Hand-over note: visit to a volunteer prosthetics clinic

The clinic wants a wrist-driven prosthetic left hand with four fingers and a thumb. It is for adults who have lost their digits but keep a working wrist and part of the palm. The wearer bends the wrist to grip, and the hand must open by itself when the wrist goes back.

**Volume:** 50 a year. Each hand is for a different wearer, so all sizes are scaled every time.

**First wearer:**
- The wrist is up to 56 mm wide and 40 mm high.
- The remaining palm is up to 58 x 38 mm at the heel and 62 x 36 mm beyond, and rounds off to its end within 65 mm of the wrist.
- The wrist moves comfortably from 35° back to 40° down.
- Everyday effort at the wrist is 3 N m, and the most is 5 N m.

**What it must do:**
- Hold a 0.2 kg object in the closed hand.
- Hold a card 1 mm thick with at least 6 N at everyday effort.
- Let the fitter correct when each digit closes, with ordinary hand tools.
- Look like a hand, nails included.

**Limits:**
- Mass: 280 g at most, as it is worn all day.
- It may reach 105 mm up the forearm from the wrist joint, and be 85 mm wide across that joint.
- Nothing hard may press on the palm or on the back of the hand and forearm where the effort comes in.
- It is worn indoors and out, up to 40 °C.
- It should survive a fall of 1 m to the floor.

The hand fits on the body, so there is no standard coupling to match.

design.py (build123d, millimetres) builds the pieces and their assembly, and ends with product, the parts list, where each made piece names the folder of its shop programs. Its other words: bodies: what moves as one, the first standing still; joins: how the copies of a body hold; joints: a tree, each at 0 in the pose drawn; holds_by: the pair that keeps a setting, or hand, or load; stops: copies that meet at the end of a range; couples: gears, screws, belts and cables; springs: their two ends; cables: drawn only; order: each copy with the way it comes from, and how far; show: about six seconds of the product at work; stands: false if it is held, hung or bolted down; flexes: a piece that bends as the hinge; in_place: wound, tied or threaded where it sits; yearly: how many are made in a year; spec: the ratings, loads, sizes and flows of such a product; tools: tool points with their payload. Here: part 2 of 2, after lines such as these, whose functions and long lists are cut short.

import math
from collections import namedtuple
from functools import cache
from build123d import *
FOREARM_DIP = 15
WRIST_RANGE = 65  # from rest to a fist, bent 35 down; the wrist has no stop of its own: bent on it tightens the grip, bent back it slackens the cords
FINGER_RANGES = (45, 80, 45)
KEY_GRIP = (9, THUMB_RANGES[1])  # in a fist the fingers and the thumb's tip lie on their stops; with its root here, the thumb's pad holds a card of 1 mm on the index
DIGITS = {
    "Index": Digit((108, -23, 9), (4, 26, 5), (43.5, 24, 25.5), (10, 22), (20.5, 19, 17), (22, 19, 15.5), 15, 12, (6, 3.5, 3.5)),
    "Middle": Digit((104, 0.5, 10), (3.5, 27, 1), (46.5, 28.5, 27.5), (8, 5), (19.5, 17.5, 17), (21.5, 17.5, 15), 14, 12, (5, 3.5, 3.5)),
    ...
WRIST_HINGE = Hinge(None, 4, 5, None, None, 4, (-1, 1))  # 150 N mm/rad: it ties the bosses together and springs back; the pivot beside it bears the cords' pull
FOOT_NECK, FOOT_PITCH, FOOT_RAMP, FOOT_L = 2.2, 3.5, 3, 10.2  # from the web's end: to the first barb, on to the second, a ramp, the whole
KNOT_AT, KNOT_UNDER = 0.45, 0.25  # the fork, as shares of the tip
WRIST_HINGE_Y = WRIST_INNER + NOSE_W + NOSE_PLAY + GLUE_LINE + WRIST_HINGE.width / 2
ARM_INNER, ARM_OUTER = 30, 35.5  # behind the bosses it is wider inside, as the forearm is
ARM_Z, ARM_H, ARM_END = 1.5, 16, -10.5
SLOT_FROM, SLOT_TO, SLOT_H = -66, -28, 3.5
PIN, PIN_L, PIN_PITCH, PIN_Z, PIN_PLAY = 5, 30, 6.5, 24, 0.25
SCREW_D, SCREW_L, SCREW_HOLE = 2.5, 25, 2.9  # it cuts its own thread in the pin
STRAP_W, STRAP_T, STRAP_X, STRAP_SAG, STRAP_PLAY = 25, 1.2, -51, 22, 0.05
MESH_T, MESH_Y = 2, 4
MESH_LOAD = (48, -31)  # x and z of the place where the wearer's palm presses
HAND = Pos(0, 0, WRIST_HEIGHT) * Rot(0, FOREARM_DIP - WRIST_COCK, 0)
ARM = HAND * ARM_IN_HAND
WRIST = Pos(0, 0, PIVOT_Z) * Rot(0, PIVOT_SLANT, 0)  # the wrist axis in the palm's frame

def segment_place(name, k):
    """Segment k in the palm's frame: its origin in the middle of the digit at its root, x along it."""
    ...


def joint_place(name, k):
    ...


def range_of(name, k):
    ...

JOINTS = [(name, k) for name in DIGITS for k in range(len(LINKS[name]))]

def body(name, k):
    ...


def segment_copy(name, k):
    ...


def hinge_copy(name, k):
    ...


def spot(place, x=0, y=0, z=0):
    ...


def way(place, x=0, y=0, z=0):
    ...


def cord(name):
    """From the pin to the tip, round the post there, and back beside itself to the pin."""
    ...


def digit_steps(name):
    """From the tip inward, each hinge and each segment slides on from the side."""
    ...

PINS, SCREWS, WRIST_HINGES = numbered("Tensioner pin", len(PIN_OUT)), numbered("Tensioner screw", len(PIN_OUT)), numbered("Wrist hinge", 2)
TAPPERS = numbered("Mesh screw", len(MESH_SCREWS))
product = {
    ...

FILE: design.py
    "bodies": {
        "palm": ["Palm-1", "Palm mesh-1", *TAPPERS, "Socket lining-1", "Mesh lining-1"],
        "gauntlet": ["Gauntlet-1", *PINS, *SCREWS, *WRIST_HINGES, "Forearm strap-1", "Gauntlet lining-1", "Strap lining-1"],
        **{body(name, k): [segment_copy(name, k), hinge_copy(name, k)] for name, k in JOINTS},
    },
    "joins": [
        *[[hinge_copy(name, k), segment_copy(name, k - back), "snap"] for name, k in JOINTS for back in (0, 1)],
        *[[hinge, copy, "glue"] for hinge in WRIST_HINGES for copy in ("Gauntlet-1", "Palm-1")],  # polyurethane glue, spread on the barbed feet before they are pushed in
        ["Gauntlet lining-1", "Gauntlet-1", "glue"], ["Socket lining-1", "Palm-1", "glue"], ["Mesh lining-1", "Palm mesh-1", "glue"], ["Strap lining-1", "Forearm strap-1", "glue"],
        ["Forearm strap-1", "Gauntlet-1", "tie"],
    ],
    "joints": [
        {"name": "wrist", "type": "hinge", "on": "palm", "moves": "gauntlet", "at": spot(HAND * WRIST), "axis": way(HAND, y=-1), "range": [0, WRIST_RANGE], "flexes": WRIST_HINGES[0], "holds_by": "hand"},
        *[{"name": body(name, k), "type": "hinge", "on": body(name, k - 1), "moves": body(name, k), "at": spot(HAND * joint_place(name, k)), "axis": way(HAND * joint_place(name, k), y=1),
           "range": [0, range_of(name, k)], "flexes": hinge_copy(name, k)} for name, k in JOINTS],
    ],
    "springs": [{"copy": WRIST_HINGES[1], "from": ["gauntlet", spot(HAND * WRIST, -WRIST_HINGE.free - FOOT_L / 2, -WRIST_HINGE_Y)], "to": ["palm", spot(HAND * WRIST, WRIST_HINGE.free + FOOT_L / 2, -WRIST_HINGE_Y)]}],
    "stops": [{"joint": body(name, k), "at": range_of(name, k), "between": [segment_copy(name, k), segment_copy(name, k - 1)]} for name, k in JOINTS],
    # one cord closes a digit's joints, the softest first, and the thumb starts late, once its slack is taken up;
    # the ratios are means over the stroke: each joint ends where its cord leaves it at full bend of the wrist
    "couples": [{"follows": body(name, k), "drive": "wrist", "ratio": (KEY_GRIP if name == "Thumb" else FINGER_RANGES)[k] / WRIST_RANGE, "cable": True} for name, k in JOINTS],
    # No motors, boards or supply: the wearer's wrist is the drive. Five cords of braided polyethylene, 0.7 mm, 670 N (150 lb), each run double from a tensioner of its own.
    # Bending the wrist 65 degrees draws 18.7 mm of each. The index closes on 18 mm and the other fingers on 17; the thumb lands after 6.5 mm of slack and 10.3 of travel. Hinges and cord give the rest.
    # At 59 degrees the index's knuckle and middle joint lie on their stops, and the thumb's pad comes down on its middle segment: a key grip of 8 N at 3 N m, or 10 N on a coin.
    # Round larger things all digits close in a power grasp: with 5 N m shared by all cords, a fingertip presses with 4 N. The hinges open the hand again.
    "cables": [cord(name) for name in DIGITS],
    # the cords come last: each is threaded from its pin round the post in its fingertip and back, both ends are tied to the pin, and the screws are then set
    "order": [
        {"put": ["Palm-1"]},
        {"put": ["Socket lining-1"], "from": way(HAND, z=-1), "travel": 60},
        {"group": "mesh", "steps": [{"put": ["Palm mesh-1"]}, {"put": ["Mesh lining-1"], "from": way(HAND, z=1), "travel": 30}]},
        {"put": ["@mesh"], "from": way(HAND, z=-1), "travel": 60},
        {"put": TAPPERS, "from": way(HAND, z=-1), "travel": 60},
        *[step for name in DIGITS for step in digit_steps(name)],
        {"group": "gauntlet", "steps": [
            {"put": ["Gauntlet-1"]},
            {"put": ["Gauntlet lining-1"], "from": way(ARM, z=-1), "travel": 30},
            {"put": PINS, "from": way(ARM, x=1), "travel": PIN_L},
            {"put": SCREWS, "from": way(ARM, x=-1), "travel": SCREW_L + 5},
            {"put": WRIST_HINGES, "from": way(HAND * WRIST, x=1), "travel": 20}]},
        {"put": ["@gauntlet"], "from": way(HAND * WRIST, x=-1), "travel": 20},
        {"put": ["Forearm strap-1"], "in_place": "threaded"},
        {"put": ["Strap lining-1"], "path": [spot(Rot(0, FOREARM_DIP, 0), z=5), spot(Rot(0, FOREARM_DIP, 0), x=-60)]},
    ],
    "show": [{"move": {"wrist": WRIST_RANGE}, "seconds": 1.8}, {"move": {"wrist": 0}, "seconds": 1.4}, {"move": {"wrist": WRIST_RANGE}, "seconds": 1.4}, {"move": {"wrist": 0}, "seconds": 1.4}],
    "tools": [{"on": segment_copy("Index", 2), "at": spot(HAND * segment_place("Index", 2), DIGITS["Index"].lengths[2] * KNOT_AT), "payload_kg": 0.2}],
    "stands": False,  # it is worn
    "spec": {
        "grams": 220,
        "drop_mm": 1000,
        "loads": [{"joint": "wrist", "newton_metres": 5, "at": spot(ARM, STRAP_X, ARM_OUTER, ARM_Z - SLOT_H / 2)},  # the wearer's greatest effort, which comes in by the strap; an estimate
                  {"on": "Palm mesh-1", "newtons": 120, "way": way(HAND, z=-1), "at": spot(HAND, MESH_LOAD[0], MESH_Y, MESH_LOAD[1])}],  # the wearer's palm, at that effort
    },
}
